We keep hearing the same thing from customers with small robot arms: changing a gripper takes ten minutes with a hex key, so they don't do it. I want a quick-change flange module, the half that stays on the wrist. Each gripper then gets a mating half, which we'll draw later to suit whatever face you lay out. People must be able to swap tools by hand without a key, and the robot must be able to do it alone at a simple rack. It should fit one way round only.

It bolts to an ISO 9409-1-50-4-M6 wrist: four M6 threads on a 50 mm circle, a 31.5 mm recess and a 6 mm pin. Payload is 25 kg with 2 g stops, plus 40 N m of bending and 40 N m of twist. Tools must come back within 0.05 mm, for 100,000 changes. Keep it under 85 mm across (not counting the lead), 25 mm of added length and 350 g. We need two air or vacuum lines fed by hose, and two more for wrists with their own air ways, all up to 6 bar. The tool also gets 24 V at 36 W, two data lines, two commands and one feedback line. Power comes from an 8-pole M8 plug on the wrist, up to 120 mm from the flange axis. People will pull tools off with the power on, at up to 1 m/s, and that mustn't burn anything. Show on the module, and tell the robot, that a tool is there. Some cells will also need to know that it's locked. It works indoors, IP40, up to 50 °C.

We'd make about 1,500 a year, at a middle price. We're a machining shop with hand assembly at a bench, and there's money for two small moulds at most.

**Design reasoning**

**What the joint must hold**

At 2 g, 25 kg pulls with 490 N. If two locking points stand about 53 mm apart, 40 N m adds 40 / 0.053 = 750 N to one of them. The worst point carries 490 / 2 + 750, or about 1,000 N. Seals, contacts and air pressure add roughly 110 N over both points, which the margins below must absorb. The twist of 40 N m, taken by two guides 40 mm apart, puts 1,000 N sideways on each. A sideways payload adds 490 / 2 = 245 N.

**The lock's moving parts go with the tool**

The lock could sit in either half. In the robot half, one lock would serve every gripper, but its wear would stop the robot. I put sprung hooks and their buttons in the tool half, where a hand or a rack's fork can press them and a worn one is mended on the bench. The robot half has only fixed catches. The price is a lock on every gripper.

**Two hooks at the rim, not one lock in the middle**

A single central lock would tip about the rim and need 40 / 0.0375 + 490 = 1,560 N. It would also take the middle, where the contacts have their only large free space. The M6 heads stand in 11 mm counterbores on the 50 mm circle, so they reach 30.5 mm from the axis. Two hooks on ±y fit between them, with the guides on the x axis.

The catches' M4 screws stand 32.75 mm from the axis, which leaves about 1.5 mm of steel between the outer threads and the hook's pocket. Their 8.2 mm head sinks reach 36.85 mm, so the disc becomes 75 mm across.

**Steel catches in an aluminium body**

Hooks would wear an aluminium lip long before 100,000 changes. A body all of steel, with about 49 cm³ of metal, would weigh 380 g by itself. So the body is aluminium 6061-T6, hard anodised, with two let-in catches of 42CrMo4 hardened at the lip. The model doesn't name these two treatments yet.

The lip runs from 0.2 to 3 mm above the tool face and reaches 3.5 mm. With 1,000 N on its very edge, and only the 14.6 mm straight wall holding it, the stress is 1,000 × 3.5 / (14.6 × 2.8² / 6) = 183 MPa. The 0.5 mm root radius raises it about 1.6 times, to 290 MPa or ±145 MPa, where this steel, quenched and tempered, endures about ±400 MPa.

A 7° ramp, 1.8 mm long, lifts the hook by 0.22 mm and so closes the last 0.2 mm. A level land follows, where load neither pushes the hook back nor wedges it. Seals and contacts resist with about 4 × 11 + 10 × 0.6 = 50 N. Two hooks with 20 N springs pull with 2 × 20 / (0.12 + 0.2) = 125 N if friction at lip and hook guide adds to 0.2. Dry steel would eat much of that margin, so the ramp is greased. The springs can't lift a heavy tool as well: a hand or the rack must push it home.

Three M4 screws hold each catch from the robot face. Tipping about the rim, the catch loads its outer screws with about 520 N; 2.5 N m of tightening gives about 2.5 / (0.2 × 0.004) = 3,100 N of preload. The body's 5.5 mm shoulder above the catch sees 1,000 × 2.65 / (46 × 5.5² / 6) = 11 MPa, or some 33 MPa at its inner corner, of the 95 MPa that 6061-T6 endures.

**Guides that fit one way**

Two hardened, ground bushes stand at x = ±20 mm, with bores of 8 and 6 mm, so a reversed tool won't enter. The large one is 10 mm long and takes its bolt first. The small one is on the lead's side, where the lead's bore comes down to about 8 mm above the tool face, so it is only 6 mm long. Its seat carries 1,245 / (8 × 5.2) = 30 MPa over the length that the lead-ins leave. The press fit adds up to half of the 275 MPa yield, so about 170 MPa in all.

An F7 bore of 8 mm with an h6 bolt has at most 0.037 mm of play. The p6 outside in an H7 seat can come out with no grip at all, and warm aluminium loosens it further, so retaining compound goes in too. The flat tool face is the stop. Everything fixed in it stays at least 0.2 mm back.

**Air**

Four channels run through on the 50 mm circle. The rear two have M5 side ports for hoses. The front two open at the robot face in M7 ports, where a feed tube from the wrist can seal on the flat floor. All ports are delivered plugged.

O-rings in grooves would be harder to change. Instead a rubber sleeve is pushed into each mouth and pulled out when worn. The tool's collar, 1 mm high, meets it 0.4 mm inside the face and squeezes it by 0.6 mm.

**Pulling a tool off live**

Relying on the robot to switch off first fails the first time someone forgets. Spring contacts of three lengths do the timing. Ground closes first, the lines next, and a presence contact last, which turns on a switch on the board. The switch's parts aren't in the model yet. On leaving, presence opens 1.2 mm before the lines, or 0.9 mm with both lengths 0.15 mm off. At 1 m/s that is 0.9 ms, and the switch is designed to cut off within 0.4 ms. It brings the voltage up at 2 V/ms, so a tool with 80 µF draws only 0.16 A of charging current.

The five signal lines don't pass that switch and part live. Run straight through, they would part with whatever current the robot's outputs can give, and gold contacts can hold an arc from about 0.4 A. So each line has a resistor on the board, beside its contact. In commands and feedback it is 1 kΩ, which holds even a shorted line to 24 / 1,000 = 24 mA and then takes 0.58 W of its 0.75 W. An input that draws 6 mA still gets 18 V. A command can therefore only signal: a valve must be switched in the tool, from the 24 V supply. The data lines are taken as RS-485 at 5 V. There 47 Ω allows 5 / 47 = 0.11 A, and of the driver's 1.5 V it leaves 1.5 × 120 / (120 + 2 × 47) = 0.84 V, where a receiver needs 0.2 V.

Ten contacts carry two grounds, two supplies, presence and the five signals. The same switched rail feeds the "tool present" core and a green LED. A clear rod leads its light to a lens in the rim, which saves wiring a lamp.

Presence closes 0.6 mm before the tool is seated, so it doesn't prove a lock. Each catch therefore has a plugged M3 port, square to the pocket's wall, for a flush sensor that sees the hook. Without these sensors, a 25 kg tool that hasn't latched can fall on someone who trusts the green lamp. So the manual must say that a tool fitted by hand is let go only once both its buttons have sprung fully out and it has held against a hard tug, and that a robot which changes tools by itself near people needs both sensors. A risk assessment must settle before release whether that is enough, or both sensors become standard.

**The lead**

A bought M8 lead enters at 180° through a sunk gland: a rubber ring between two washers, squeezed by a hollow screw. The 12.2 mm well leaves 1.9 mm of metal below the robot face, which helps to fix the 21 mm height. The plug passes the 9 mm bore ready crimped. Spare core length lies folded under a screwed cap in the spigot.

**Making 1,500 a year**

Metal parts are turned and milled from bar; a casting would need tooling and still be machined on every mating face. The lens is turned too. The two moulds go to the air seal and the contact carrier, whose shapes are awkward to cut. Both catches are one part turned half round.

**Assembly and service**

Bushes and seals go in first, then catches, plugs and lamp. The lead's plug is fed through until it hangs out of the tool side, mated to the board in the open, and the contact unit is fixed with two M2 screws. The cap follows, once the cores have been laid from above.

Contacts and seals can be changed with the module on the wrist. Catches need it taken off.

**Check against the brief**

- Wrist pattern: met, with 6.6 mm holes on 50 mm, a 31.5 mm spigot and a 6 mm pin hole.
- Payload, bending and twist: met by calculation in lip, screws, body and bushes. At the wrist, four M6 screws at 8 N m hold about 4 × 6,700 N × 0.15 × 25 mm = 100 N m by friction.
- Size: met, 75 mm across (of 85) and 21 mm added (of 25).
- Mass: about 300 g with the lead, of 350 g; met on estimate, to be weighed.
- Return within 0.05 mm: missed at the rim. Bush play when new is 0.037 and 0.030 mm, 40 mm apart, which lets the rim move by 0.037 + 0.067 × 17.5 / 40 = 0.066 mm. Bores of G6, measured after pressing, would bring that to 0.042 mm; to be tested, also after wear. The level land doesn't clamp the hook, so any clearance left there adds play along the axis, to be worked out with the tool half.
- 100,000 changes: to be tested.
- One way round, by hand or at a rack: met in layout; the closing force is to be tested with the tool half.
- Air: two hose-fed lines and two wrist-fed ones, met. Leakage at 6 bar and vacuum is to be tested. The seal's 3.6 mm bore narrows when squeezed, so flow must be measured.
- 36 W and signals: met in the contacts, where two of 2 A share 36 / 24 = 1.5 A. The lead misses by a hair: it is rated 1.5 A and also feeds the module's own 0.2 W, which leaves 35.8 W for the tool. Its heating at 50 °C is to be checked on the maker's derating curve and tested. All eight cores are in use, so a question to the buyer: is 35.8 W enough for the tool?
- Live removal at 1 m/s: met on timing for the supply, 0.4 ms of 0.9 ms, once the switch is drawn; to be tested. The five signal lines aren't switched and part live, but their resistors hold them to 0.11 A or less. A parting test must confirm the values and check the data lines' speed.
- Lead: met, its socket reaches 139.5 mm from the axis, more than the 120 mm asked.
- Tool shown and reported: met. Lock proven: only with the two added sensors.
- IP40: gaps to the electronics are under 0.5 mm, where a 1 mm wire must stay out; to be tested.
- 50 °C: to be tested on the bushes.
- Two moulds: met. Price: not costed, nor are the shop's hours for 1,500 a year; both must be worked out before release.

Two places are thin: the rim outside each M4 head sink, 0.65 mm at most over the sink's 0.5 mm depth, and the 0.8 mm web between each M6 counterbore and the catch seat. Both need care in milling.

I won't release the module until it has closer bushes, has passed the parting test, the risk assessment and the costing are done, and the buyer has answered the question about power.

design.py (build123d, millimetres) builds the pieces and their assembly, and ends with product, the parts list, where each made piece names the folder of its shop programs. Its other words: bodies: what moves as one, the first standing still; joins: how the copies of a body hold; joints: a tree, each at 0 in the pose drawn; stops: copies that meet at the end of a range; cables: drawn only; order: each copy with the way it comes from, and how far; show: about six seconds of the product at work; stands: false if it is held, hung or bolted down; mounted: what a wall, door or bench holds; part_of: the larger machine; carries: the load of its use; yearly: how many are made in a year; spec: the ratings, loads, sizes and flows of such a product; tools: tool points with their payload.

FILE: design.py
"""Robot-side half of a quick-change tool coupling, for an ISO 9409-1-50-4-M6 wrist.

z is the flange axis and the tool face is z = 0. The lamp lies on +x and the lead leaves along -x.
"""
from math import cos, radians, sin, tan

from build123d import *


# Housing
BODY_D, BODY_H = 75, 21
BODY_R = BODY_D / 2
RIM_CHAMFER = 0.4
LEAD_IN = 0.3
SUNK = 0.2  # screws, plugs, catches, bushes and contacts stay this far behind the two mating faces
DRILL_POINT = 140
TAP_DRILL = {2: 1.6, 2.5: 2.05, 3: 2.5, 4: 3.3, 5: 4.2, 7: 6, 12: 10.5}
PITCH = {2: 0.4, 2.5: 0.45, 3: 0.5, 4: 0.7, 5: 0.8, 7: 1, 12: 1.5, 20: 0.75}

# Robot face: ISO 9409-1-50-4-M6, with spigot 31.5 h7 and dowel hole 6 H7
BOLT_R, BOLT_D, BOLT_ANGLES = 25, 6.6, (45, 135, 225, 315)
BOLT_HEAD_D, BOLT_HEAD_DEPTH = 11, 12  # counterbores for ISO 4762 M6 x 16, which then go 7 mm into the wrist
SPIGOT_D, SPIGOT_H, SPIGOT_CHAMFER = 31.5, 3, 0.5
TOP = BODY_H + SPIGOT_H
DOWEL_D = 6
DOWEL_DEPTH = 5
ADDON_R, ADDON_M = 18.5, 2
ADDON_THREAD, ADDON_DEPTH = 4, 5.5

# Cap
CAP_D, CAP_PLAY = 23, 0.1
CAP_PIN_D, CAP_PIN_R, CAP_PIN_DEPTH = 2, 9, 1.2
CAP_M, CAP_HEAD, CAP_LENGTH = 20, 2, 7  # M20 x 0.75
CAP_RELIEF_D, CAP_RELIEF, CAP_HOLLOW_D = 18.9, 1.2, 16.5
THREAD_CHAMFER = 0.5  # at the start of turned threads

# Catches: steel segments let into the rim on +y and -y. The hooks and buttons belong to the tool's half of the coupling.
CATCH_H, CATCH_HALF_ANGLE = 15.5, 44
CATCH_BACK, CATCH_CORNER, CATCH_PLAY = 24, 5, 0.05
CATCH_SCREW_R, CATCH_SCREW_ANGLES = 32.75, (60, 90, 120)
CATCH_M, CATCH_HEAD_D, CATCH_HEAD_H = 4, 7.7, 2.3  # DIN 7991 M4
CATCH_CLEAR_D, CATCH_CONE_D, CATCH_SINK_D = 4.5, 8, 8.2  # takes the largest head of that standard
CATCH_SINK = SUNK + CATCH_HEAD_H - (CATCH_CONE_D - CATCH_M) / 2
CATCH_SCREW_L, CATCH_THREAD, CATCH_DEPTH = 12, 8, 10.5
# A sprung hook, 21.5 wide and 10 high, draws the tool in by the last 0.2 on the greased ramp, runs on over a level land and stops at the
# pocket's wall. The ramp is too shallow for a load to push back a hook that has stopped on it. On the land no load wedges the hook in,
# so it lets go with little more than its spring's force
LIP_H, LIP_REACH, LIP_RAMP, LIP_RAMP_L = 3, 3.5, 7, 1.8
LIP_CORNER, LIP_ROOT, LIP_LEAD_IN = 6, 0.5, 1
RAMP_W, RAMP_END_D, RAMP_MIDDLE = 23.6, 5, 0.3  # the ramp is the floor of a slot, wider than the window
WINDOW_W, WINDOW_Y, WINDOW_CORNER, WINDOW_DEPTH = 22, 17.5, 3, 12  # where the hook rises
FLAT_ANGLE, FLAT_DEPTH, FLAT_H, FLAT_Z = 70, 0.5, 10, 8.5
SENSOR_M = 3  # plugged port for a flush inductive sensor, which tells that the hook is home
SENSOR_WALL_R = 28.7  # the port is tapped right through; the pocket's wall is square to it, so the sensor is set 0.3 from the hook's nose
SENSOR_THREAD = BODY_R - FLAT_DEPTH - SENSOR_WALL_R
LIP_EDGE = (CATCH_BACK, LIP_H - LIP_RAMP_L * tan(radians(LIP_RAMP)))
LABEL_ANGLE, LABEL_W, LABEL_H, LABEL_CORNER, LABEL_Z = 107, 29.5, 10, 1.2, 8
LABEL_T, LABEL_PLAY = 0.25, 0.7  # the recess runs out in the radius of a ball mill
CATCH_TURNS = (0, 180)  # the two catches are one piece

# Guide bushes: unequal, so that a tool fits one way only. The longer takes its bolt first
BUSH_LARGE, BUSH_SMALL = (8, 10), (6, 6)  # bore and length
BUSH_X, BUSH_WALL, BUSH_LEAD_IN = 20, 1, 0.5  # 2 mm of housing or more stands round each seat
PRESS = 0.02  # p6 in H7, which stresses those webs to half of their yield; retaining compound holds a light fit in a warm housing
PRESS_TAPER = (0.2, 0.7)  # their lead-in, radial and axial

# Air: four channels, all plugged as delivered. The rear pair, by the lead, is fed from the side. The front pair is for a wrist or adapter
# plate with air ways of its own: its feed tube takes the plug's place and presses a 4 x 1 O-ring on the port's flat floor
AIR_R, AIR_FRONT, AIR_REAR = 25, (22.5, 337.5), (157.5, 202.5)
AIR_D = TAP_DRILL[4]
FRONT_M, REAR_M = 7, 4
FRONT_PLUG_L, FRONT_THREAD, FRONT_DEPTH = 7, 8.8, 10.5
REAR_PLUG_L, REAR_THREAD = 4, 5.3
SIDE_Z = 13  # height of lamp, lead and side ports
PORT_M, PORT_SPOT_D, SPOT_DEPTH = 5, 11.5, 0.7  # M5 side ports
PORT_PLUG_L, PORT_THREAD, PORT_DEPTH = 5, 6.5, 12.5
HOLDER_ANGLE, HOLDER_M, HOLDER_SPOT_D = 218.5, 3, 6.5  # thread for a cable holder
HOLDER_THREAD, HOLDER_DEPTH, GRUB_L = 4.8, 5.7, 4
SEAL_SEAT_D, SEAL_SEAT = 6, 4.9  # a rubber seal is pushed into each channel's mouth, and is pulled out to be renewed
SEAL_D, SEAL_BORE, SEAL_L = 6.3, 3.6, 4.5  # the tool's port, a collar 5.5 across and 1 high, squeezes it 13% with about 11 N
SEAL_NOSE_D, SEAL_NOSE = 4.7, 2.8  # the long cone leaves the rubber room to bulge in its seat

# Lamp: the LED is on the board, and a clear rod leads its light to the lens
LENS_D, LENS_PLAY, LENS_EDGE, LENS_MOUTH, LENS_SUNK = 7, 0.25, 0.7, 0.4, 0.2
LOCK_R, LOCK_M = 34.5, 2.5
LOCK_L, GROOVE_W, GROOVE_D = 5, 3, 5.4  # the set screw stands in a ring groove of the lens
LENS_L, LENS_SOCKET = 7.5, 2.5
LENS_SEAT, GROOVE_START = LENS_SUNK + LENS_L, BODY_R - LENS_SUNK - LOCK_R - GROOVE_W / 2
PIPE_D, PIPE_L, PIPE_PLAY, LAMP_WAY_D = 3, 19, 0.1, 3.3
LED_X, LED_BASE, LED_BODY, LED_DOME_D, LED_REACH = 9.3, (0.5, 3, 2), (1.35, 2.2, 2), 1.7, 2.55
MARK_SIDE, MARK_Z, MARK_DEPTH = 3.2, 3.4, 0.25  # the triangle by which a tool is lined up

# Lead and gland: a rubber ring between two washers, under a hollow screw. The screw has no stop: 0.4 N m sets the grip, about 50 N
CABLE_D = 5
CABLE_END = -20.5  # where the jacket is stripped
GLAND_WELL_D, GLAND_WELL, GLAND_AF = 12.2, 2, 7  # the socket takes a slotted key
GLAND_M, GLAND_THREAD, GLAND_L, GLAND_BORE = 12, 8.5, 7.5, 5.2  # M12 x 1.5, EN 60423
GLAND_SOCKET, GLAND_PILOT = 3, 3.5
GLAND_NOSE_D, GLAND_NOSE = 10, 1.5  # a plain nose, so that the screw's thread stays clear of the tap's run-out while it squeezes the ring
GLAND_CHAMFER = (GLAND_M - GLAND_NOSE_D) / 2
WASHER_D, WASHER_BORE, WASHER_T = 10, 5.3, 1  # ISO 7089 M5; the outer one keeps the screw from twisting ring and lead
GLAND_RING_D, GLAND_RING_BORE, GLAND_RING_L = 9.8, 4.8, 3.5  # free sizes, 201 mm3
GLAND_ROOM = 3  # the ring's length when it has just filled its room round the whole jacket, 201 mm3
GLAND_DEPTH = GLAND_WELL + GLAND_L + GLAND_ROOM + 2 * WASHER_T
CABLE_WAY_D = 9  # passes the finished lead's plug end first, with its cores folded along it

# Angled socket: M8 x 1, 8 poles, IEC 61076-2-104
SOCKET_X = -139.5
SOCKET_BARREL, SOCKET_NECK, SOCKET_TAIL = 23.5, 8.5, 2.5
SOCKET_D, SOCKET_NECK_D, SOCKET_TAIL_D = 9.6, 9, 8.8
SOCKET_FOOT, SOCKET_FOOT_D, SOCKET_SHOULDER, SOCKET_SHOULDER_D = 4.5, 7.8, 6.3, 9.6
SOCKET_PAD, SOCKET_RIB, SOCKET_BACK_RIB, SOCKET_BACK_PITCH = 3.4, 2.4, 1.4, 2.6
NUT_D, NUT_END_D, NUT_H, NUT_BORE, NUT_FLUTES = 10, 9, 8, 6.9, 24
INSERT_D, INSERT_POLES_R = 5.6, 1.7

# Cavity, board and contacts
CAVITY_W, CAVITY_L, CAVITY_CORNER = 26, 31, 6
ROOM_W, ROOM_L, ROOM_CORNER, ROOM_TOP = 24, 20.4, 4.5, 17  # above the board
BOARD_Z, BOARD_T, BOARD_PLAY = 10.6, 1.6, 0.3
BOARD_TOP = BOARD_Z + BOARD_T
BOARD_SCREWS = [(3, 12.5), (3, -12.5)]  # off centre, so that the board fits one way only
BOARD_M, BOARD_SCREW_L, BOARD_HOLE_D, BOARD_THREAD, BOARD_DEPTH = 2, 14, 2.2, 5.6, 6.6
CARRIER_Z, CARRIER_WALL, CARRIER_PLAY, CARRIER_BOSS_D, CARRIER_DRAFT = 3.2, 1.5, 0.15, 5, 1
CONTACT_PITCH, CONTACT_ROW = 3, 2
BARREL_D, BARREL_L, BARREL_BORE, BARREL_HOLE_D, PLUNGER_D = 1.85, 6.8, 1.4, 2.25, 1.05
CONTACT_LENGTH = {"Ground": 10.4, "Line": 9.8, "Presence": 8.6}  # +-0.15: ground closes first, and presence opens 0.9 or more before the lines
CONTACT_STROKE = {"Ground": 3, "Line": 3, "Presence": 1.5}
PAD_Z = 2.6  # the pads of a coupled tool: every contact is 0.6 or more from both ends of its stroke, and all tolerances add to 0.46
CONTACT_NETS = {
    -CONTACT_ROW: ("COMMAND_2", "COMMAND_1", "FEEDBACK", "DATA_B", "DATA_A"),
    CONTACT_ROW: ("GND", "TOOL_24V", "TOOL_24V", "PRESENCE", "GND"),
}
CONTACTS = [(x, (2 - k) * CONTACT_PITCH, net) for x, nets in CONTACT_NETS.items() for k, net in enumerate(nets)]
RESISTOR, RESISTOR_X = (5, 2.5, 0.6), -7  # size 2010, under the board, one beside each signal contact
LEAD_HEADER_X, LEAD_HEADER, LEAD_PLUG, LEAD_PITCH = -10.3, (2, 15.75, 6.1), (1.5, 14, 6.4), 1.5  # Molex Pico-Lock, mouth toward +x
HEADER_FLOOR, PLUG_GRIP = 1.2, 0.04
CORE_D, CORE_RING_R = 0.9, 1.1  # seven cores round an eighth
FOLD_X, FOLD_R = 3, 3  # the cores are 40 long and lie in a fold, so that board and plug come 20 mm out of the tool face

BASE = (Align.CENTER, Align.CENTER, Align.MIN)
HANG = (Align.CENTER, Align.CENTER, Align.MAX)


def polar(r, angle):
    return r * cos(radians(angle)), r * sin(radians(angle))


def on_face(r, angle, z=BODY_H):
    """A place on the robot side, looking up."""
    return Location((*polar(r, angle), z))


def under(x, y, z=0):
    """A place on the tool side, looking down."""
    return Location((x, y, z), (180, 0, 0))


def on_rim(angle, z=SIDE_Z, sunk=0):
    """A place on the side wall, looking outward, with its y upward."""
    return Location(Plane(origin=(*polar(BODY_R - sunk, angle), z), x_dir=(*polar(1, angle + 90), 0), z_dir=(*polar(1, angle), 0)))


def half_section(*points):
    """A half section (radius, z) to revolve about z."""
    with BuildSketch(Plane.XZ) as section:
        with BuildLine():
            Polyline(*points, close=True)
        make_face()
    return section.sketch


def bore(*steps, lead=0, pointed=False):
    """The room of a stepped hole from z = 0 down; steps are (diameter, depth) and lead is the mouth's chamfer."""
    points, top = [(0, 0)], lead
    if lead:
        points.append((steps[0][0] / 2 + lead, 0))
    for d, depth in steps:
        points += [(d / 2, -top), (d / 2, -depth)]
        top = depth
    points.append((0, -top - pointed * steps[-1][0] / 2 / tan(radians(DRILL_POINT / 2))))
    with BuildPart() as room:
        revolve(half_section(*points), Axis.Z)
    return room.part


def tapped(m, thread, depth, lead=0):
    """The room of a blind tapped hole."""
    return bore((m, thread), (TAP_DRILL[m], depth), lead=lead, pointed=True)


def catch_outline(play=0):
    """The plan of the catch's seat on +y, running on past the rim."""
    side, end = 90 - CATCH_HALF_ANGLE, BODY_D
    heel = CATCH_BACK / tan(radians(side)) - play / sin(radians(side))
    far_x, far_y = heel + polar(end, side)[0], CATCH_BACK + polar(end, side)[1]
    with BuildSketch() as plan:
        Polygon((-heel, CATCH_BACK), (heel, CATCH_BACK), (far_x, far_y), (-far_x, far_y), align=None)
        fillet(plan.vertices().group_by(Axis.Y)[0], CATCH_CORNER)
    return plan.sketch


def pocket_half_width(y):
    """Where the slanted wall of the hook's pocket, square to the sensor port, crosses y."""
    return (SENSOR_WALL_R - y * sin(radians(FLAT_ANGLE))) / cos(radians(FLAT_ANGLE))


def cavity_outline(play=0):
    with BuildSketch() as plan:
        RectangleRounded(CAVITY_W - 2 * play, CAVITY_L - 2 * play, CAVITY_CORNER - play)
    return plan.sketch


def mark_corners():
    """The middle line of the engraved triangle, which points at the tool."""
    return [polar(MARK_SIDE / 2 / cos(radians(30)), a) for a in (30, 150, 270)]


def mark_groove():
    """The room of the triangle's 90 degree groove, from z = 0 down."""
    corners = mark_corners()
    with BuildPart() as groove:
        for a, b in zip(corners, corners[1:] + corners[:1]):
            way = Vector(b) - Vector(a)
            with BuildSketch(Plane(origin=a, x_dir=(-way.Y, way.X, 0), z_dir=way)):
                Polygon((-MARK_DEPTH, 0), (0, -MARK_DEPTH), (MARK_DEPTH, 0), align=None)
            extrude(amount=MARK_SIDE)
        with Locations(*corners):
            Cone(0, MARK_DEPTH, MARK_DEPTH, align=HANG)
    return groove.part


def label_patch(play, outer_r):
    """The label's outline, seen along its radius, on the floor of its recess."""
    floor_r = BODY_R - LABEL_T
    chord = 2 * floor_r * sin(LABEL_W / 2 / floor_r)
    with BuildPart() as patch:
        with BuildSketch(Plane(on_rim(LABEL_ANGLE, LABEL_Z, -1))):
            RectangleRounded(chord + 2 * play, LABEL_H + 2 * play, LABEL_CORNER + play)
        extrude(amount=-LABEL_H)
        Cylinder(outer_r, BODY_H, align=BASE, mode=Mode.INTERSECT)
        Cylinder(floor_r, BODY_H, align=BASE, mode=Mode.SUBTRACT)
    return patch.part


def make_housing():
    spigot_r, cap_r = SPIGOT_D / 2, CAP_D / 2 + CAP_PLAY
    with BuildPart() as housing:
        # Disc with spigot and cap seat
        revolve(half_section(
            (CAP_M / 2, 0), (BODY_R - RIM_CHAMFER, 0), (BODY_R, RIM_CHAMFER), (BODY_R, BODY_H - RIM_CHAMFER),
            (BODY_R - RIM_CHAMFER, BODY_H), (spigot_r, BODY_H), (spigot_r, TOP - SPIGOT_CHAMFER),
            (spigot_r - SPIGOT_CHAMFER, TOP), (cap_r, TOP), (cap_r, TOP - CAP_HEAD), (CAP_M / 2, TOP - CAP_HEAD)), Axis.Z)

        # Cavity for carrier and board, and the room above the board
        with BuildSketch():
            RectangleRounded(ROOM_W, ROOM_L, ROOM_CORNER)
        extrude(amount=ROOM_TOP, mode=Mode.SUBTRACT)
        extrude(cavity_outline(), BOARD_TOP, mode=Mode.SUBTRACT)
        chamfer(housing.faces().sort_by(Axis.Z)[0].inner_wires()[0].edges(), LEAD_IN)
        with Locations(*[under(x, y, BOARD_TOP) for x, y in BOARD_SCREWS]):
            add(tapped(BOARD_M, BOARD_THREAD, BOARD_DEPTH), mode=Mode.SUBTRACT)

        # Seats of the catches, and windows for the hooks
        with BuildSketch():
            with PolarLocations(0, 2):
                add(catch_outline())
        extrude(amount=CATCH_H, mode=Mode.SUBTRACT)
        with BuildSketch():
            with PolarLocations(0, 2), Locations((0, WINDOW_Y)):
                RectangleRounded(WINDOW_W, BODY_R - WINDOW_Y, WINDOW_CORNER, align=(Align.CENTER, Align.MIN))
        extrude(amount=WINDOW_DEPTH, mode=Mode.SUBTRACT)
        with Locations(*CATCH_SCREWS):
            add(bore((CATCH_SINK_D, CATCH_SINK)), mode=Mode.SUBTRACT)
            with Locations((0, 0, -CATCH_SINK)):
                add(bore((CATCH_CLEAR_D, BODY_H - CATCH_H), lead=(CATCH_CONE_D - CATCH_CLEAR_D) / 2), mode=Mode.SUBTRACT)

        # Robot pattern
        with Locations(*[on_face(BOLT_R, a) for a in BOLT_ANGLES]):
            add(bore((BOLT_D, BODY_H), lead=LEAD_IN), mode=Mode.SUBTRACT)
        with Locations(*[under(*polar(BOLT_R, a)) for a in BOLT_ANGLES]):
            add(bore((BOLT_HEAD_D, BOLT_HEAD_DEPTH), lead=LEAD_IN), mode=Mode.SUBTRACT)
        with Locations(on_face(BOLT_R, 0)):
            add(bore((DOWEL_D, DOWEL_DEPTH), lead=LEAD_IN), mode=Mode.SUBTRACT)
        with Locations(*[on_face(ADDON_R, a) for a in BOLT_ANGLES]):
            add(tapped(ADDON_M, ADDON_THREAD, ADDON_DEPTH), mode=Mode.SUBTRACT)

        # Seats of the guide bushes
        for x, (d, length) in ((BUSH_X, BUSH_LARGE), (-BUSH_X, BUSH_SMALL)):
            with Locations(under(x, 0)):
                add(bore((d + 2 * BUSH_WALL, SUNK + length), lead=LEAD_IN), mode=Mode.SUBTRACT)

        # Air channels with their seal seats, top ports and side ports
        with Locations(*[under(x, y) for x, y in AIR_CHANNELS]):
            add(bore((SEAL_SEAT_D, SEAL_SEAT), (AIR_D, BODY_H), lead=LEAD_IN), mode=Mode.SUBTRACT)
        with Locations(*[on_face(AIR_R, a) for a in AIR_FRONT]):
            add(bore((FRONT_M, FRONT_THREAD), (TAP_DRILL[FRONT_M], FRONT_DEPTH)), mode=Mode.SUBTRACT)
        with Locations(*[on_face(AIR_R, a) for a in AIR_REAR]):
            add(bore((REAR_M, REAR_THREAD)), mode=Mode.SUBTRACT)
        with Locations(*[on_rim(a) for a in AIR_REAR]):
            add(bore((PORT_SPOT_D, SPOT_DEPTH)), mode=Mode.SUBTRACT)
            with Locations((0, 0, -SPOT_DEPTH)):
                add(tapped(PORT_M, PORT_THREAD, PORT_DEPTH - SPOT_DEPTH, LEAD_IN), mode=Mode.SUBTRACT)

        # Gland, the way of the lead and the thread for its holder
        with Locations(on_rim(180)):
            add(bore((GLAND_WELL_D, GLAND_WELL), (GLAND_M, GLAND_WELL + GLAND_THREAD), (TAP_DRILL[GLAND_M], GLAND_DEPTH),
                     (CABLE_WAY_D, BODY_R - ROOM_W / 2 + 1)), mode=Mode.SUBTRACT)
        with Locations(on_rim(HOLDER_ANGLE)):
            add(bore((HOLDER_SPOT_D, SPOT_DEPTH), (HOLDER_M, SPOT_DEPTH + HOLDER_THREAD), (TAP_DRILL[HOLDER_M], SPOT_DEPTH + HOLDER_DEPTH), pointed=True), mode=Mode.SUBTRACT)

        # Lens seat with its locking thread, the way of the light pipe, and the triangle
        with Locations(on_rim(0)):
            add(bore((LENS_D + LENS_PLAY, LENS_SEAT), (LAMP_WAY_D, BODY_R - ROOM_W / 2 + 1), lead=LENS_MOUTH), mode=Mode.SUBTRACT)
        with Locations(on_face(LOCK_R, 0)):
            add(bore((LOCK_M, BODY_H - SIDE_Z)), mode=Mode.SUBTRACT)
        with Locations(on_rim(0, MARK_Z)):
            add(mark_groove(), mode=Mode.SUBTRACT)
    return housing.part


def make_catch():
    ramp = Plane(origin=(0, *LIP_EDGE), x_dir=(1, 0, 0), z_dir=(0, *polar(1, 90 + LIP_RAMP)))
    with BuildPart() as catch:
        # Segment of the rim
        revolve(half_section((0, SUNK), (BODY_R - RIM_CHAMFER, SUNK), (BODY_R, SUNK + RIM_CHAMFER), (BODY_R, CATCH_H), (0, CATCH_H)), Axis.Z)
        extrude(catch_outline(CATCH_PLAY), CATCH_H, mode=Mode.INTERSECT)
        with BuildSketch(Plane.YZ):
            Polygon((CATCH_BACK, SUNK), (CATCH_BACK + LIP_LEAD_IN, SUNK), (CATCH_BACK, SUNK + LIP_LEAD_IN), align=None)
        extrude(amount=BODY_R, both=True, mode=Mode.SUBTRACT)

        # Pocket for the hook; its floor is the land of the lip, and the ramp leads up to it
        with BuildPart(mode=Mode.SUBTRACT) as pocket:
            with BuildSketch(Plane.XY.offset(LIP_H)) as plan:
                Polygon(*[(side * pocket_half_width(y), y) for side, y in (
                    (-1, WINDOW_Y), (1, WINDOW_Y), (1, CATCH_BACK + LIP_REACH), (-1, CATCH_BACK + LIP_REACH))], align=None)
                fillet(plan.vertices().group_by(Axis.Y)[-1], LIP_CORNER)
            extrude(amount=CATCH_H)
            fillet(pocket.faces().sort_by(Axis.Z)[0].edges().filter_by(lambda edge: edge.center().Y > WINDOW_Y + 1), LIP_ROOT)
        with BuildSketch(ramp), Locations((0, RAMP_MIDDLE)):
            SlotOverall(RAMP_W, RAMP_END_D)
        extrude(amount=CATCH_H, mode=Mode.SUBTRACT)

        # Threads for the three screws
        with Locations(*[on_face(CATCH_SCREW_R, a, CATCH_H) for a in CATCH_SCREW_ANGLES]):
            add(tapped(CATCH_M, CATCH_THREAD, CATCH_DEPTH, LEAD_IN), mode=Mode.SUBTRACT)

        # Flat with the sensor port, and the label's recess
        with Locations(on_rim(FLAT_ANGLE, FLAT_Z, FLAT_DEPTH)):
            Box(BODY_R, FLAT_H, 2 * FLAT_DEPTH, align=BASE, mode=Mode.SUBTRACT)
            add(bore((SENSOR_M, SENSOR_THREAD + LIP_ROOT)), mode=Mode.SUBTRACT)
        add(label_patch(LABEL_PLAY, BODY_R + 1), mode=Mode.SUBTRACT)
    return catch.part


def make_label():
    with BuildPart() as label:
        add(label_patch(0, BODY_R))
    return label.part


def make_cap():
    r = CAP_M / 2
    with BuildPart() as cap:
        revolve(half_section(
            (0, 0), (CAP_D / 2, 0), (CAP_D / 2, -CAP_HEAD), (CAP_RELIEF_D / 2, -CAP_HEAD), (CAP_RELIEF_D / 2, -CAP_HEAD - CAP_RELIEF),
            (r, -CAP_HEAD - CAP_RELIEF), (r, THREAD_CHAMFER - CAP_LENGTH), (r - THREAD_CHAMFER, -CAP_LENGTH),
            (CAP_HOLLOW_D / 2, -CAP_LENGTH), (CAP_HOLLOW_D / 2, -CAP_HEAD), (0, -CAP_HEAD)), Axis.Z)
        with PolarLocations(CAP_PIN_R, 2):
            add(bore((CAP_PIN_D, CAP_PIN_DEPTH), pointed=True), mode=Mode.SUBTRACT)
    return cap.part


def make_air_seal():
    """The end that sits on the floor of the seat is z = 0, and the nose points down."""
    r, inner = SEAL_D / 2, SEAL_BORE / 2
    with BuildPart() as seal:
        revolve(half_section((inner, 0), (r - LEAD_IN, 0), (r, -2 * LEAD_IN), (r, SEAL_NOSE - SEAL_L), (SEAL_NOSE_D / 2, -SEAL_L), (inner, -SEAL_L)), Axis.Z)
    return seal.part


def make_gland_screw():
    """The outer face is z = 0 and the nose points down."""
    r, nose_r, inner, shoulder = GLAND_M / 2, GLAND_NOSE_D / 2, GLAND_BORE / 2, GLAND_NOSE - GLAND_L
    with BuildPart() as screw:
        revolve(half_section(
            (inner, 0), (r - THREAD_CHAMFER, 0), (r, -THREAD_CHAMFER), (r, shoulder + GLAND_CHAMFER), (nose_r, shoulder),
            (nose_r, LEAD_IN - GLAND_L), (nose_r - LEAD_IN, -GLAND_L), (inner, -GLAND_L)), Axis.Z)
        add(bore((GLAND_AF, GLAND_PILOT), lead=LEAD_IN, pointed=True), mode=Mode.SUBTRACT)
        add(hex_socket(GLAND_AF, GLAND_SOCKET), mode=Mode.SUBTRACT)
    return screw.part


def make_lens():
    """The face is z = 0."""
    r, root, groove_end = LENS_D / 2, GROOVE_D / 2, GROOVE_START + GROOVE_W
    with BuildPart() as lens:
        revolve(half_section(
            (0, 0), (r, 0), (r, -GROOVE_START), (root, -GROOVE_START), (root, -groove_end), (r, -groove_end),
            (r, LEAD_IN - LENS_L), (r - LEAD_IN, -LENS_L), (0, -LENS_L)), Axis.Z)
        fillet(lens.edges().group_by(Axis.Z)[-1], LENS_EDGE)
        with Locations(under(0, 0, -LENS_L)):
            add(bore((PIPE_D + PIPE_PLAY, LENS_SOCKET), lead=LEAD_IN), mode=Mode.SUBTRACT)
    return lens.part


def make_carrier():
    """A tray that closes the cavity, guides the contacts and presses the board on its shoulder."""
    height = BOARD_Z - CARRIER_Z
    with BuildPart() as carrier:
        extrude(cavity_outline(CARRIER_PLAY), height, taper=CARRIER_DRAFT)
        with BuildSketch(Plane.XY.offset(height)) as hollow:
            add(cavity_outline(CARRIER_PLAY + CARRIER_WALL))
            with Locations(*BOARD_SCREWS):
                Circle(CARRIER_BOSS_D / 2, mode=Mode.SUBTRACT)
            fillet([v for v in hollow.vertices() if min((Vector(v.X, v.Y) - Vector(p)).length for p in BOARD_SCREWS) < CARRIER_BOSS_D / 2 + 0.01], CARRIER_WALL / 2)
        extrude(amount=height - CARRIER_WALL, dir=(0, 0, -1), taper=CARRIER_DRAFT, mode=Mode.SUBTRACT)
        fillet(carrier.faces().filter_by(Plane.XY).sort_by(Axis.Z)[1].edges(), CARRIER_WALL / 3)
        with Locations(*BOARD_SCREWS):
            Hole(BOARD_HOLE_D / 2)
        with Locations(*[(x, y, CARRIER_WALL) for x, y, _ in CONTACTS]):
            add(bore((BARREL_HOLE_D, CARRIER_WALL), lead=LEAD_IN / 2), mode=Mode.SUBTRACT)
    return carrier.part


def make_board():
    with BuildPart() as board:
        extrude(cavity_outline(BOARD_PLAY), BOARD_T)
        with Locations(*BOARD_SCREWS):
            Hole(BOARD_HOLE_D / 2)
    return board.part


# Bought parts

def hex_socket(across_flats, depth):
    with BuildPart() as socket:
        with BuildSketch():
            RegularPolygon(across_flats / 2, 6, major_radius=False)
        extrude(amount=-depth)
    return socket.part


def make_set_screw(m, length, key, key_depth):
    r, point = m / 2, 0.12 * m
    with BuildPart() as screw:
        revolve(half_section((0, 0), (r, 0), (r, point - length), (r - point, -length), (0, -length)), Axis.Z)
        add(hex_socket(key, key_depth), mode=Mode.SUBTRACT)
    return screw.part


def make_catch_screw():
    r, head_r = CATCH_M / 2, CATCH_HEAD_D / 2
    with BuildPart() as screw:
        revolve(half_section((0, 0), (head_r, 0), (head_r, head_r - r - CATCH_HEAD_H), (r, -CATCH_HEAD_H), (r, 0.4 - CATCH_SCREW_L), (r - 0.4, -CATCH_SCREW_L), (0, -CATCH_SCREW_L)), Axis.Z)
        add(hex_socket(2.5, 1.8), mode=Mode.SUBTRACT)
    return screw.part


def make_board_screw():
    with BuildPart() as screw:
        Cylinder(1.9, BOARD_M, align=BASE)
        Cylinder(BOARD_M / 2, BOARD_SCREW_L, align=HANG)
        with Locations((0, 0, BOARD_M)):
            add(hex_socket(1.5, 1.1), mode=Mode.SUBTRACT)
    return screw.part


def make_bush(d, length):
    """Pressed in along +z, with its funnel at z = 0."""
    r, inner, (taper_r, taper_l) = (d + PRESS) / 2 + BUSH_WALL, d / 2, PRESS_TAPER
    with BuildPart() as bush:
        revolve(half_section((inner + BUSH_LEAD_IN, 0), (r, 0), (r, length - taper_l), (r - taper_r, length), (inner, length), (inner, BUSH_LEAD_IN)), Axis.Z)
    return bush.part


def make_gland_washer():
    with BuildPart() as washer:
        Cylinder(WASHER_D / 2, WASHER_T, align=BASE)
        Hole(WASHER_BORE / 2)
    return washer.part


def make_gland_ring():
    """Drawn at its free size; the gland screw squeezes it against jacket and housing."""
    with BuildPart() as ring:
        Cylinder(GLAND_RING_D / 2, GLAND_RING_L, align=BASE)
        Hole(GLAND_RING_BORE / 2)
    return ring.part


def make_lamp():
    """Shines along +x."""
    with BuildPart() as lamp:
        Box(*LED_BASE, align=BASE)
        Box(*LED_BODY, align=(Align.MIN, Align.CENTER, Align.MIN))
        with Locations(Location((LED_REACH - LED_DOME_D / 2, 0, LED_BODY[2] / 2), (0, 90, 0))):
            Cylinder(LED_DOME_D / 2, LED_DOME_D / 2, align=HANG)
            Sphere(LED_DOME_D / 2)
    return lamp.part


def make_resistor():
    """Hangs under the board."""
    with BuildPart() as resistor:
        Box(*RESISTOR, align=HANG)
    return resistor.part


def make_light_pipe():
    with BuildPart() as pipe:
        Cylinder(PIPE_D / 2, PIPE_L, align=HANG)
    return pipe.part


def make_barrel():
    """The soldered end is z = 0."""
    r, inner, mouth = BARREL_D / 2, BARREL_BORE / 2, PLUNGER_D / 2 + 0.03
    with BuildPart() as barrel:
        revolve(half_section((0, 0), (r, 0), (r, -BARREL_L), (mouth, -BARREL_L), (mouth, 0.3 - BARREL_L), (inner, 0.3 - BARREL_L), (inner, -0.3), (0, -0.3)), Axis.Z)
    return barrel.part


def make_plunger(length, stroke):
    """Fully out, where the spring inside its barrel holds it; in the barrel's coordinates."""
    with BuildPart() as plunger:
        with Locations((0, 0, -length)):
            Cylinder(PLUNGER_D / 2, length - BARREL_L + 0.3, align=BASE)
        fillet(plunger.edges().group_by(Axis.Z)[0], 0.45)
        with Locations((0, 0, 0.3 - BARREL_L)):
            Cylinder(BARREL_BORE / 2 - 0.03, BARREL_L - 0.6 - stroke, align=BASE)
    return plunger.part


def plug_outline(grip=0):
    """The section of the lead's plug, with the keyway in its -x side."""
    thick, wide, _ = LEAD_PLUG
    with BuildSketch() as plan:
        Rectangle(thick - grip, wide - grip)
        with Locations((-thick / 2, wide / 2)):
            Rectangle(thick, thick, mode=Mode.SUBTRACT)
    return plan.sketch


def make_lead_header():
    """Its mouth looks along +z."""
    with BuildPart() as header:
        Box(*LEAD_HEADER, align=BASE)
        with BuildSketch(Plane.XY.offset(HEADER_FLOOR)):
            add(plug_outline(PLUG_GRIP))
        extrude(amount=LEAD_HEADER[2], mode=Mode.SUBTRACT)
    return header.part


def make_lead_plug():
    with BuildPart() as plug:
        extrude(plug_outline(), LEAD_PLUG[2])
        with Locations((0, 0, LEAD_PLUG[2])), GridLocations(0, LEAD_PITCH, 1, len(CORES)):
            Box(CORE_D + 0.1, CORE_D + 0.1, 1, align=HANG, mode=Mode.SUBTRACT)
    return plug.part


def make_jacket():
    with BuildPart() as jacket:
        with BuildSketch(Plane.YZ.offset(SOCKET_BARREL)):
            Circle(CABLE_D / 2)
        extrude(amount=CABLE_END - SOCKET_X - SOCKET_BARREL)
    return jacket.part


def make_socket_body():
    """The overmoulded elbow; the origin is where the lead's axis meets the nut's."""
    r, neck_r, foot_r, shoulder_r = SOCKET_D / 2, SOCKET_NECK_D / 2, SOCKET_FOOT_D / 2, SOCKET_SHOULDER_D / 2
    waist = SOCKET_BARREL - SOCKET_TAIL
    with BuildPart() as body:
        with BuildSketch():
            with BuildLine():
                Polyline((SOCKET_NECK, neck_r + 0.1), (SOCKET_NECK, neck_r), (0, foot_r), (0, 0), (SOCKET_BARREL, 0), (SOCKET_BARREL, SOCKET_TAIL_D / 2), (waist, r - 0.1))
                ThreePointArc((waist, r - 0.1), ((SOCKET_NECK + waist) / 2, r), (SOCKET_NECK, neck_r + 0.1))
            make_face()
        revolve(axis=Axis.X)
        with Locations((0, 0, -SOCKET_FOOT)):
            Cone(foot_r, shoulder_r, SOCKET_FOOT + SOCKET_SHOULDER, align=BASE)

        # Grip pads on both sides, a rib along the top and up to the nut, and two ribs down the back
        with BuildSketch():
            Polygon((-1, -foot_r - 0.1), (SOCKET_NECK - 1, -r), (SOCKET_NECK - 1, r), (-1, foot_r + 0.1), align=None)
        extrude(amount=SOCKET_PAD / 2, both=True)
        with BuildSketch(Plane.XZ):
            Polygon((0, 0), (SOCKET_NECK, 0), (SOCKET_NECK, neck_r + 0.15), (0, r), align=None)
            Rectangle(shoulder_r + 0.3, SOCKET_SHOULDER, align=(Align.MIN, Align.MIN))
        extrude(amount=SOCKET_RIB / 2, both=True)
        with BuildSketch(*[Plane.XZ.offset(side * SOCKET_BACK_PITCH / 2) for side in (1, -1)]):
            Polygon((0, -SOCKET_FOOT), (0, SOCKET_SHOULDER), (-shoulder_r - 0.1, SOCKET_SHOULDER), (-foot_r - 0.4, -SOCKET_FOOT), align=None)
        extrude(amount=SOCKET_BACK_RIB / 2, both=True)
    return body.part


def make_socket_insert():
    """Stands on the elbow's shoulder; its collar keeps the nut captive."""
    r, top = INSERT_D / 2, NUT_H - 0.5
    with BuildPart() as insert:
        revolve(half_section((0, 0), (r, 0), (r, 1.1), (NUT_BORE / 2 - 0.05, 1.1), (NUT_BORE / 2 - 0.05, 2), (r, 2), (r, top), (0, top)), Axis.Z)
        with Locations((0, 0, top)):
            Hole(0.4, 3)
            with PolarLocations(INSERT_POLES_R, 7):
                Hole(0.4, 3)
    return insert.part


def make_coupling_nut():
    # Its M8 x 1 thread, which takes the wrist's plug, is drawn at the crests
    r, end_r = NUT_D / 2, NUT_END_D / 2
    with BuildPart() as nut:
        revolve(half_section(
            (INSERT_D / 2 + 0.05, 0.05), (end_r - 0.2, 0.05), (end_r - 0.2, 1.5), (r, 2), (r, NUT_H - 1.5), (end_r, NUT_H - 1.2), (end_r, NUT_H - 0.2),
            (end_r - 0.2, NUT_H), (NUT_BORE / 2, NUT_H), (NUT_BORE / 2, 1.05), (INSERT_D / 2 + 0.05, 1.05)), Axis.Z)
        with PolarLocations(r + 0.15, NUT_FLUTES):
            Cylinder(0.4, NUT_H, align=BASE, mode=Mode.SUBTRACT)
    return nut.part

# Places
CATCH_SCREWS = [on_face(CATCH_SCREW_R, a + turn) for turn in CATCH_TURNS for a in CATCH_SCREW_ANGLES]
AIR_CHANNELS = [polar(AIR_R, a) for a in AIR_FRONT + AIR_REAR]
AIR_INLETS = {**{a: (*polar(AIR_R, a), BODY_H - FRONT_DEPTH) for a in AIR_FRONT}, **{a: (*polar(BODY_R - PORT_DEPTH + 3, a), SIDE_Z) for a in AIR_REAR}}
CORES = sorted([(0, 0), *(polar(CORE_RING_R, 10 + 360 * k / 7) for k in range(7))])
PLUG_Z = BOARD_TOP + LEAD_HEADER[0] / 2
HEADER_PLACE = Location((LEAD_HEADER_X, 0, PLUG_Z), (0, 90, 0))
NUT_Z = SIDE_Z + SOCKET_SHOULDER
CONTACT_PLACES = {kind: [(x, y, BOARD_Z) for x, y, net in CONTACTS if {"GND": "Ground", "PRESENCE": "Presence"}.get(net, "Line") == kind] for kind in CONTACT_LENGTH}
RESISTOR_PLACES = {kind: [(RESISTOR_X, y, BOARD_Z) for x, y, net in CONTACTS if x < 0 and net.startswith("DATA") == (kind == "Data")] for kind in ("Signal", "Data")}

if __name__ == "__main__":
    catch, catch_screw, label, barrel = make_catch(), make_catch_screw(), make_label(), make_barrel()
    air_seal, gland_washer, board_screw, resistor = make_air_seal(), make_gland_washer(), make_board_screw(), make_resistor()
    front_plug = make_set_screw(FRONT_M, FRONT_PLUG_L, 4, 3)
    rear_plug = make_set_screw(REAR_M, REAR_PLUG_L, 2, 1.5)
    side_plug = make_set_screw(PORT_M, PORT_PLUG_L, 2.5, 2)
    blanking_screw = make_set_screw(SENSOR_M, GRUB_L, 1.5, 1.5)
    plungers = {kind: make_plunger(length, CONTACT_STROKE[kind]) for kind, length in CONTACT_LENGTH.items()}
    assembly = Compound(children=[
        Location() * make_housing(),  # Housing-1
        *[Rotation(0, 0, turn) * catch for turn in CATCH_TURNS],  # Catch
        *[Location((0, 0, -SUNK)) * place * catch_screw for place in CATCH_SCREWS],  # Catch screw
        *[Rotation(0, 0, turn) * label for turn in CATCH_TURNS],  # Label
        Location((0, 0, TOP)) * make_cap(),  # Cap-1
        Location((BUSH_X, 0, SUNK)) * make_bush(*BUSH_LARGE),  # Large bush-1
        Location((-BUSH_X, 0, SUNK)) * make_bush(*BUSH_SMALL),  # Small bush-1
        *[Location((x, y, SEAL_SEAT)) * air_seal for x, y in AIR_CHANNELS],  # Air seal
        *[on_face(AIR_R, a, BODY_H - SUNK) * front_plug for a in AIR_FRONT],  # Front air plug
        *[on_face(AIR_R, a, BODY_H - SUNK) * rear_plug for a in AIR_REAR],  # Rear air plug
        *[on_rim(a, sunk=SPOT_DEPTH) * side_plug for a in AIR_REAR],  # Side air plug
        *[on_rim(FLAT_ANGLE + turn, FLAT_Z, FLAT_DEPTH) * blanking_screw for turn in CATCH_TURNS],  # Blanking screw
        on_rim(HOLDER_ANGLE, sunk=SPOT_DEPTH) * blanking_screw,  # Blanking screw-3
        on_rim(0, sunk=LENS_SUNK) * make_lens(),  # Lens-1
        on_rim(0, sunk=LENS_SEAT - LENS_SOCKET) * make_light_pipe(),  # Light pipe-1
        on_face(LOCK_R, 0, SIDE_Z + GROOVE_D / 2 + LOCK_L) * make_set_screw(LOCK_M, LOCK_L, 1.3, 1.5),  # Lens screw-1
        Location((0, 0, BOARD_Z)) * make_board(),  # Board-1
        Location((0, 0, CARRIER_Z)) * make_carrier(),  # Contact carrier-1
        *[under(x, y, CARRIER_Z) * board_screw for x, y in BOARD_SCREWS],  # Board screw
        *[Location(place) * barrel for place in CONTACT_PLACES["Ground"]],  # Ground barrel
        *[Location(place) * plungers["Ground"] for place in CONTACT_PLACES["Ground"]],  # Ground plunger
        *[Location(place) * barrel for place in CONTACT_PLACES["Line"]],  # Line barrel
        *[Location(place) * plungers["Line"] for place in CONTACT_PLACES["Line"]],  # Line plunger
        *[Location(place) * barrel for place in CONTACT_PLACES["Presence"]],  # Presence barrel
        *[Location(place) * plungers["Presence"] for place in CONTACT_PLACES["Presence"]],  # Presence plunger
        Location((LED_X, 0, BOARD_TOP)) * make_lamp(),  # Lamp LED-1
        *[Location(place) * resistor for place in RESISTOR_PLACES["Signal"]],  # Signal resistor
        *[Location(place) * resistor for place in RESISTOR_PLACES["Data"]],  # Data resistor
        HEADER_PLACE * make_lead_header(),  # Lead header-1
        HEADER_PLACE * Location((0, 0, HEADER_FLOOR)) * make_lead_plug(),  # Lead plug-1
        *[on_rim(180, sunk=depth) * gland_washer for depth in (GLAND_WELL + GLAND_L + WASHER_T, GLAND_DEPTH)],  # Gland washer
        on_rim(180, sunk=GLAND_DEPTH - WASHER_T) * make_gland_ring(),  # Gland ring-1
        on_rim(180, sunk=GLAND_WELL) * make_gland_screw(),  # Gland screw-1
        Location((SOCKET_X, 0, SIDE_Z)) * make_jacket(),  # Cable jacket-1
        Location((SOCKET_X, 0, SIDE_Z)) * make_socket_body(),  # Socket body-1
        Location((SOCKET_X, 0, NUT_Z)) * make_socket_insert(),  # Socket insert-1
        Location((SOCKET_X, 0, NUT_Z)) * make_coupling_nut(),  # Coupling nut-1
    ])


def copies(name, count):
    return [f"{name}-{k + 1}" for k in range(count)]


def thread(m, start, end, male=False):
    return {"male": male, "d": m, "pitch": PITCH[m], "from": list(start), "to": list(end)}


def wire(d, colour, *points):
    return {"d": d, "finish": f"{colour} plastic", "through": [["module", list(at), list(way)] for at, way in points]}


def lead_core(k, colour):
    """Core k of the lead: out of the jacket, over the socket, up into the cap's hollow, round the fold, and back into its pole of the plug."""
    y, rise = CORES[k]
    pole_y, plug_end = (k - 3.5) * LEAD_PITCH, LEAD_HEADER_X + HEADER_FLOOR + LEAD_PLUG[2]
    return wire(CORE_D, colour,
                ((CABLE_END, y, SIDE_Z + rise), (1, 0, 0)),
                ((-CAP_HOLLOW_D / 2, pole_y / 3, (ROOM_TOP + BOARD_TOP + LEAD_HEADER[0] + rise) / 2), (1, pole_y / 30, 0.05)),
                ((FOLD_X, 0.7 * pole_y, PLUG_Z + 2 * FOLD_R), (1, pole_y / 30, 0)),
                ((FOLD_X + FOLD_R, 0.8 * pole_y, PLUG_Z + FOLD_R), (0, pole_y / 30, -1)),
                ((FOLD_X, pole_y, PLUG_Z), (-1, 0, 0)),
                ((plug_end, pole_y, PLUG_Z), (-1, 0, 0)))


CORDSET = "cordset with angled M8 socket, 8 poles, 30 V 1.5 A, PUR cable 8 x 0.14 mm2"
ZINC, GOLD = "zinc steel", "gold"
SPRING_CONTACTS = [(kind, k + 1, place) for kind, places in CONTACT_PLACES.items() for k, place in enumerate(places)]


def contacts_at(pad_z):
    """The travel of each contact when the tool's pads have risen to pad_z."""
    return {f"{kind.lower()} contact {k}": round(max(0, pad_z - BOARD_Z + CONTACT_LENGTH[kind]), 2) for kind, k, _ in SPRING_CONTACTS}


product = {
    "name": "Robot quick-change flange module",
    "yearly": 1500,
    "part_of": "robot arm",
    "stands": False,
    "mounted": ["Housing-1"],
    "pieces": {
        "Housing": {"folder": "housing", "material": "aluminium 6061-T6", "finish": "#333436 anodised",
                    "threads": [thread(CAP_M, (0, 0, TOP - CAP_HEAD), (0, 0, ROOM_TOP)),
                                thread(GLAND_M, (GLAND_WELL - BODY_R, 0, SIDE_Z), (GLAND_WELL + GLAND_THREAD - BODY_R, 0, SIDE_Z))]},
        "Catch": {"folder": "catch", "material": "alloy steel 42CrMo4", "finish": "blackened steel"},
        "Label": {"folder": "label", "material": "PET", "finish": "#c4c2c6 plastic"},
        "Cap": {"folder": "cap", "material": "aluminium 6061-T6", "finish": "aluminium",
                "threads": [thread(CAP_M, (0, 0, -CAP_HEAD - CAP_RELIEF), (0, 0, -CAP_LENGTH), True)]},
        "Air seal": {"folder": "air_seal", "material": "rubber NBR", "finish": "black rubber"},  # 50 Shore A
        "Gland screw": {"folder": "gland_screw", "material": "brass C360", "finish": "nickel",
                        "threads": [thread(GLAND_M, (0, 0, 0), (0, 0, GLAND_NOSE - GLAND_L), True)]},
        "Lens": {"folder": "lens", "material": "PC", "finish": "#707072 plastic"},  # smoked and diffusing, so that it glows when lit
        "Contact carrier": {"folder": "contact_carrier", "material": "PBT-GF30", "finish": "black plastic"},
        "Board": {"folder": "board", "material": "FR4", "finish": "green plastic"},
        # Catch screws (2.5 N m), board screws (0.1 N m), blanking screws, cap and gland screw go in with threadlocker, and all air plugs
        # with thread sealant. The lens screw has a nylon patch instead, since threadlocker cracks polycarbonate
        "Catch screw": {"bought": f"DIN 7991 M{CATCH_M}x{CATCH_SCREW_L} countersunk socket screw 10.9", "material": "steel", "finish": ZINC,
                        "threads": [thread(CATCH_M, (0, 0, -CATCH_HEAD_H), (0, 0, -CATCH_SCREW_L), True)]},
        "Front air plug": {"bought": f"blanking plug M{FRONT_M} x {FRONT_PLUG_L}, hexagon socket, with thread sealant", "material": "steel", "finish": ZINC,
                           "threads": [thread(FRONT_M, (0, 0, 0), (0, 0, -FRONT_PLUG_L), True)]},
        "Rear air plug": {"bought": f"ISO4026 M{REAR_M}x{REAR_PLUG_L}", "finish": ZINC},
        "Side air plug": {"bought": f"ISO4026 M{PORT_M}x{PORT_PLUG_L}", "finish": ZINC},
        "Blanking screw": {"bought": f"ISO4026 M{SENSOR_M}x{GRUB_L}", "finish": ZINC},
        "Lens screw": {"bought": f"ISO4026 M{LOCK_M}x{LOCK_L}", "finish": ZINC},
        "Board screw": {"bought": f"ISO4762 M{BOARD_M}x{BOARD_SCREW_L}", "finish": ZINC},
        **{name: {"bought": f"locating bush, thin wall, {d} F7 x {d + 2 * BUSH_WALL} p6 x {length}, hardened and ground", "material": "bearing steel 100Cr6", "finish": "steel"}
           for name, (d, length) in (("Large bush", BUSH_LARGE), ("Small bush", BUSH_SMALL))},
        "Gland ring": {"bought": f"sealing ring for M{GLAND_M} cable gland, NBR, for cable 4 to 5 mm", "material": "rubber NBR", "finish": "black rubber"},
        "Gland washer": {"bought": "ISO7089 M5", "finish": ZINC},
        "Lamp LED": {"bought": "side-view LED Kingbright APDA3020, green, 3 x 2.8 x 2 mm", "material": "PC", "finish": "clear", "grams": 0.01},
        "Signal resistor": {"bought": "chip resistor, size 2010, 1 kohm, 0.75 W", "material": "FR4", "finish": "black plastic", "grams": 0.03},
        "Data resistor": {"bought": "chip resistor, size 2010, 47 ohm, 0.75 W", "material": "FR4", "finish": "black plastic", "grams": 0.03},
        "Light pipe": {"bought": f"light pipe, clear rod {PIPE_D} x {PIPE_L}", "material": "PC", "finish": "clear"},
        **{f"{kind} {part}": {"bought": f"spring-loaded contact, SMD, {length} mm high, stroke {CONTACT_STROKE[kind]} mm, 0.6 N, 2 A", "material": "brass", "finish": GOLD}
           for kind, length in CONTACT_LENGTH.items() for part in ("barrel", "plunger")},
        "Lead header": {"bought": "Molex Pico-Lock socket 504050-0891, 8 poles, 2 A", "material": "PA6", "finish": "black plastic", "grams": 0.3},
        "Lead plug": {"bought": "Molex Pico-Lock plug 504051-0801 with crimp contacts, 8 poles, 2 A", "material": "PA6", "finish": "white plastic", "grams": 0.2},
        "Cable jacket": {"bought": CORDSET, "material": "PUR", "finish": "#262628 plastic", "grams": 4},
        "Socket body": {"bought": CORDSET, "material": "PUR", "finish": "#3db874 plastic", "grams": 3},
        "Socket insert": {"bought": CORDSET, "material": "PA6", "finish": "black plastic", "grams": 0.5},
        "Coupling nut": {"bought": CORDSET, "material": "brass", "finish": "nickel", "grams": 2.5},
    },
    "bodies": {
        "module": ["Housing-1"],
        "nut": ["Coupling nut-1"],
        **{f"{kind.lower()} plunger {k}": [f"{kind} plunger-{k}"] for kind, k, _ in SPRING_CONTACTS},
    },
    "joins": [
        ["Large bush-1", "Housing-1", "press"],  # both bushes go in with anaerobic retaining compound
        ["Small bush-1", "Housing-1", "press"],
        *[[seal, "Housing-1", "press"] for seal in copies("Air seal", 4)],  # pushed in by hand
        *[[label, catch, "glue"] for label, catch in zip(copies("Label", 2), copies("Catch", 2))],  # self-adhesive
        ["Light pipe-1", "Lens-1", "glue"],  # clear adhesive
        *[[f"{kind} barrel-{k}", "Board-1", "solder"] for kind, k, _ in SPRING_CONTACTS],
        ["Lead header-1", "Board-1", "solder"],
        ["Lamp LED-1", "Board-1", "solder"],
        *[[part, "Board-1", "solder"] for part in copies("Signal resistor", 3) + copies("Data resistor", 2)],
        ["Lead plug-1", "Lead header-1", "press"],  # pushed in by hand and held by its own latch
        ["Cable jacket-1", "Gland ring-1", "clamp"],  # the gland screw squeezes the ring onto the jacket
    ],
    "joints": [
        {"name": "coupling nut", "type": "hinge", "on": "module", "moves": "nut", "at": [SOCKET_X, 0, NUT_Z], "axis": [0, 0, 1]},
        *[{"name": f"{kind.lower()} contact {k}", "type": "slide", "on": "module", "moves": f"{kind.lower()} plunger {k}",
           "at": list(place), "axis": [0, 0, 1], "range": [0, CONTACT_STROKE[kind]]} for kind, k, place in SPRING_CONTACTS],
    ],
    "stops": [{"joint": f"{kind.lower()} contact {k}", "at": end, "between": [f"{kind} plunger-{k}", f"{kind} barrel-{k}"]}
              for kind, k, _ in SPRING_CONTACTS for end in (0, CONTACT_STROKE[kind])],
    "tools": [{"on": "Housing-1", "at": [0, 0, 0], "payload_kg": 25}],
    "carries": [{"on": copies("Catch", 2), "newtons": 250}],
    # Rail +24V: from the robot's tool connector, 24 V DC, 1.5 A, by the grey core; return by the red core. The robot fuses it,
    #   and the robot's stop circuit cuts it. The module has no motor, brake or encoder.
    # Rail TOOL_24V: +24V behind the soft switch Q1, 1.5 A, to two spring contacts. It rises at 2 V a millisecond (0.2 A into a tool of
    #   80 uF), whether the presence contact closes or the robot switches its supply on, and stays dead without a tool. Q2 cuts it within
    #   0.4 ms of the presence contact's opening: before the supply contacts part, if the tool is drawn off at 1 m/s or less.
    # Lamp: 5 mA from TOOL_24V through R3 to the LED on the board.
    # Tool present: from TOOL_24V through R4 to a robot input, by the green core. Lamp and signal say that a tool is within 0.6 mm of its
    #   seat, not that it is locked: they are also on while a station's fork holds the hooks open. A cell that must know of the lock takes
    #   an M3 sensor in each catch, on two inputs of its own.
    # Data (white, brown), feedback (yellow) and commands (pink, blue) run to one spring contact each, through 47 ohm in each data line and
    #   1 kohm in each of the others. They part live, and then carry 0.11 A at most.
    "cables": [lead_core(k, colour) for k, colour in enumerate(("white", "brown", "green", "yellow", "grey", "pink", "blue", "red"))],
    "order": [
        {"put": ["Housing-1"]},
        {"put": ["Large bush-1", "Small bush-1"], "from": [0, 0, -1], "travel": 15},
        {"put": copies("Air seal", 4), "from": [0, 0, -1], "travel": 10},
        {"put": ["Catch-1"], "from": [0, 1, 0], "travel": 20},
        {"put": ["Catch-2"], "from": [0, -1, 0], "travel": 20},
        {"put": copies("Catch screw", 6), "from": [0, 0, 1], "travel": 20},
        {"put": copies("Front air plug", 2) + copies("Rear air plug", 2), "from": [0, 0, 1], "travel": 10},
        *[{"put": [plug], "from": [*polar(1, a), 0], "travel": 10} for plug, a in zip(copies("Side air plug", 2), AIR_REAR)],
        *[{"put": [screw], "from": [*polar(1, a), 0], "travel": 10} for screw, a in zip(copies("Blanking screw", 3), (FLAT_ANGLE, FLAT_ANGLE + 180, HOLDER_ANGLE))],
        {"group": "lamp", "steps": [{"put": ["Lens-1"]}, {"put": ["Light pipe-1"], "from": [-1, 0, 0], "travel": 10}]},
        {"put": ["@lamp"], "from": [1, 0, 0], "travel": 30},
        {"put": ["Lens screw-1"], "from": [0, 0, 1], "travel": 10},
        # The lead is a finished, tested harness: the gland's parts are slipped on, and then its plug is crimped on. The plug goes through
        # the gland's bore ahead of it, and hangs out of the empty cavity
        {"group": "lead", "steps": [
            {"put": ["Cable jacket-1", "Socket body-1", "Socket insert-1", "Coupling nut-1"]},
            *[{"put": [part], "from": [1, 0, 0], "travel": 20} for part in ("Gland screw-1", "Gland washer-1", "Gland ring-1", "Gland washer-2")]]},
        {"put": ["@lead"], "from": [-1, 0, 0], "travel": 25},
        # The plug is mated in the open, below the tool face. The contact unit is changed the same way, with the module on the wrist
        {"group": "contact unit", "steps": [
            {"put": ["Board-1"]},
            {"put": ["Lead header-1", "Lamp LED-1"], "from": [0, 0, 1], "travel": 10},
            {"put": copies("Signal resistor", 3) + copies("Data resistor", 2), "from": [0, 0, -1], "travel": 10},
            *[{"put": [f"{kind} barrel-{k}", f"{kind} plunger-{k}"], "from": [0, 0, -1], "travel": 10} for kind, k, _ in SPRING_CONTACTS],
            {"put": ["Contact carrier-1"], "from": [0, 0, -1], "travel": 15},
            {"put": ["Lead plug-1"], "from": [1, 0, 0], "travel": 8}]},
        {"put": ["@contact unit"], "from": [0, 0, -1], "travel": 20},
        {"put": copies("Board screw", 2), "from": [0, 0, -1], "travel": 20},
        {"put": ["Cap-1"], "from": [0, 0, 1], "travel": 10},
        *[{"put": [label], "from": [*polar(1, LABEL_ANGLE + turn), 0], "travel": 10} for label, turn in zip(copies("Label", 2), CATCH_TURNS)],
    ],
    "show": [
        {"move": {"coupling nut": 720}, "seconds": 2},
        {"move": contacts_at(BOARD_Z - CONTACT_LENGTH["Line"]), "seconds": 0.5},
        {"move": contacts_at(PAD_Z), "seconds": 1},
        {"light": True, "seconds": 1.5},
        {"light": False, "seconds": 0.2},
        {"move": contacts_at(0), "seconds": 1},
    ],
    "spec": {
        "grams": 300,
        "size": [None, BODY_D, None],
        "volts": 24,
        "watts": 36,  # passed on to the tool; the module itself takes 0.2 W
        "ip": 40,
        "mates": [["Housing-1", "PCD 50"]],
        "loads": [  # the payload at 2 g with a bending moment of 40 N m, and a torque of 40 N m
            *[{"on": catch, "newtons": 1000, "way": [0, 0, -1], "at": [0, side * (CATCH_BACK + (LIP_RAMP_L + LIP_REACH) / 2), LIP_H]} for catch, side in zip(copies("Catch", 2), (1, -1))],
            *[{"on": bush, "newtons": 1000, "way": [0, side, 0]} for bush, side in (("Large bush-1", 1), ("Small bush-1", -1))]],
        # Each inlet is taken behind its plug: the rear pair's in the side port, the front pair's on the seat of the wrist's feed tube
        "flows": [{"of": "air", "bar": 6, "in": list(inlet), "out": [*polar(AIR_R, a), SEAL_SEAT - SEAL_L / 2], "bore": 3} for a, inlet in AIR_INLETS.items()],
    },
}
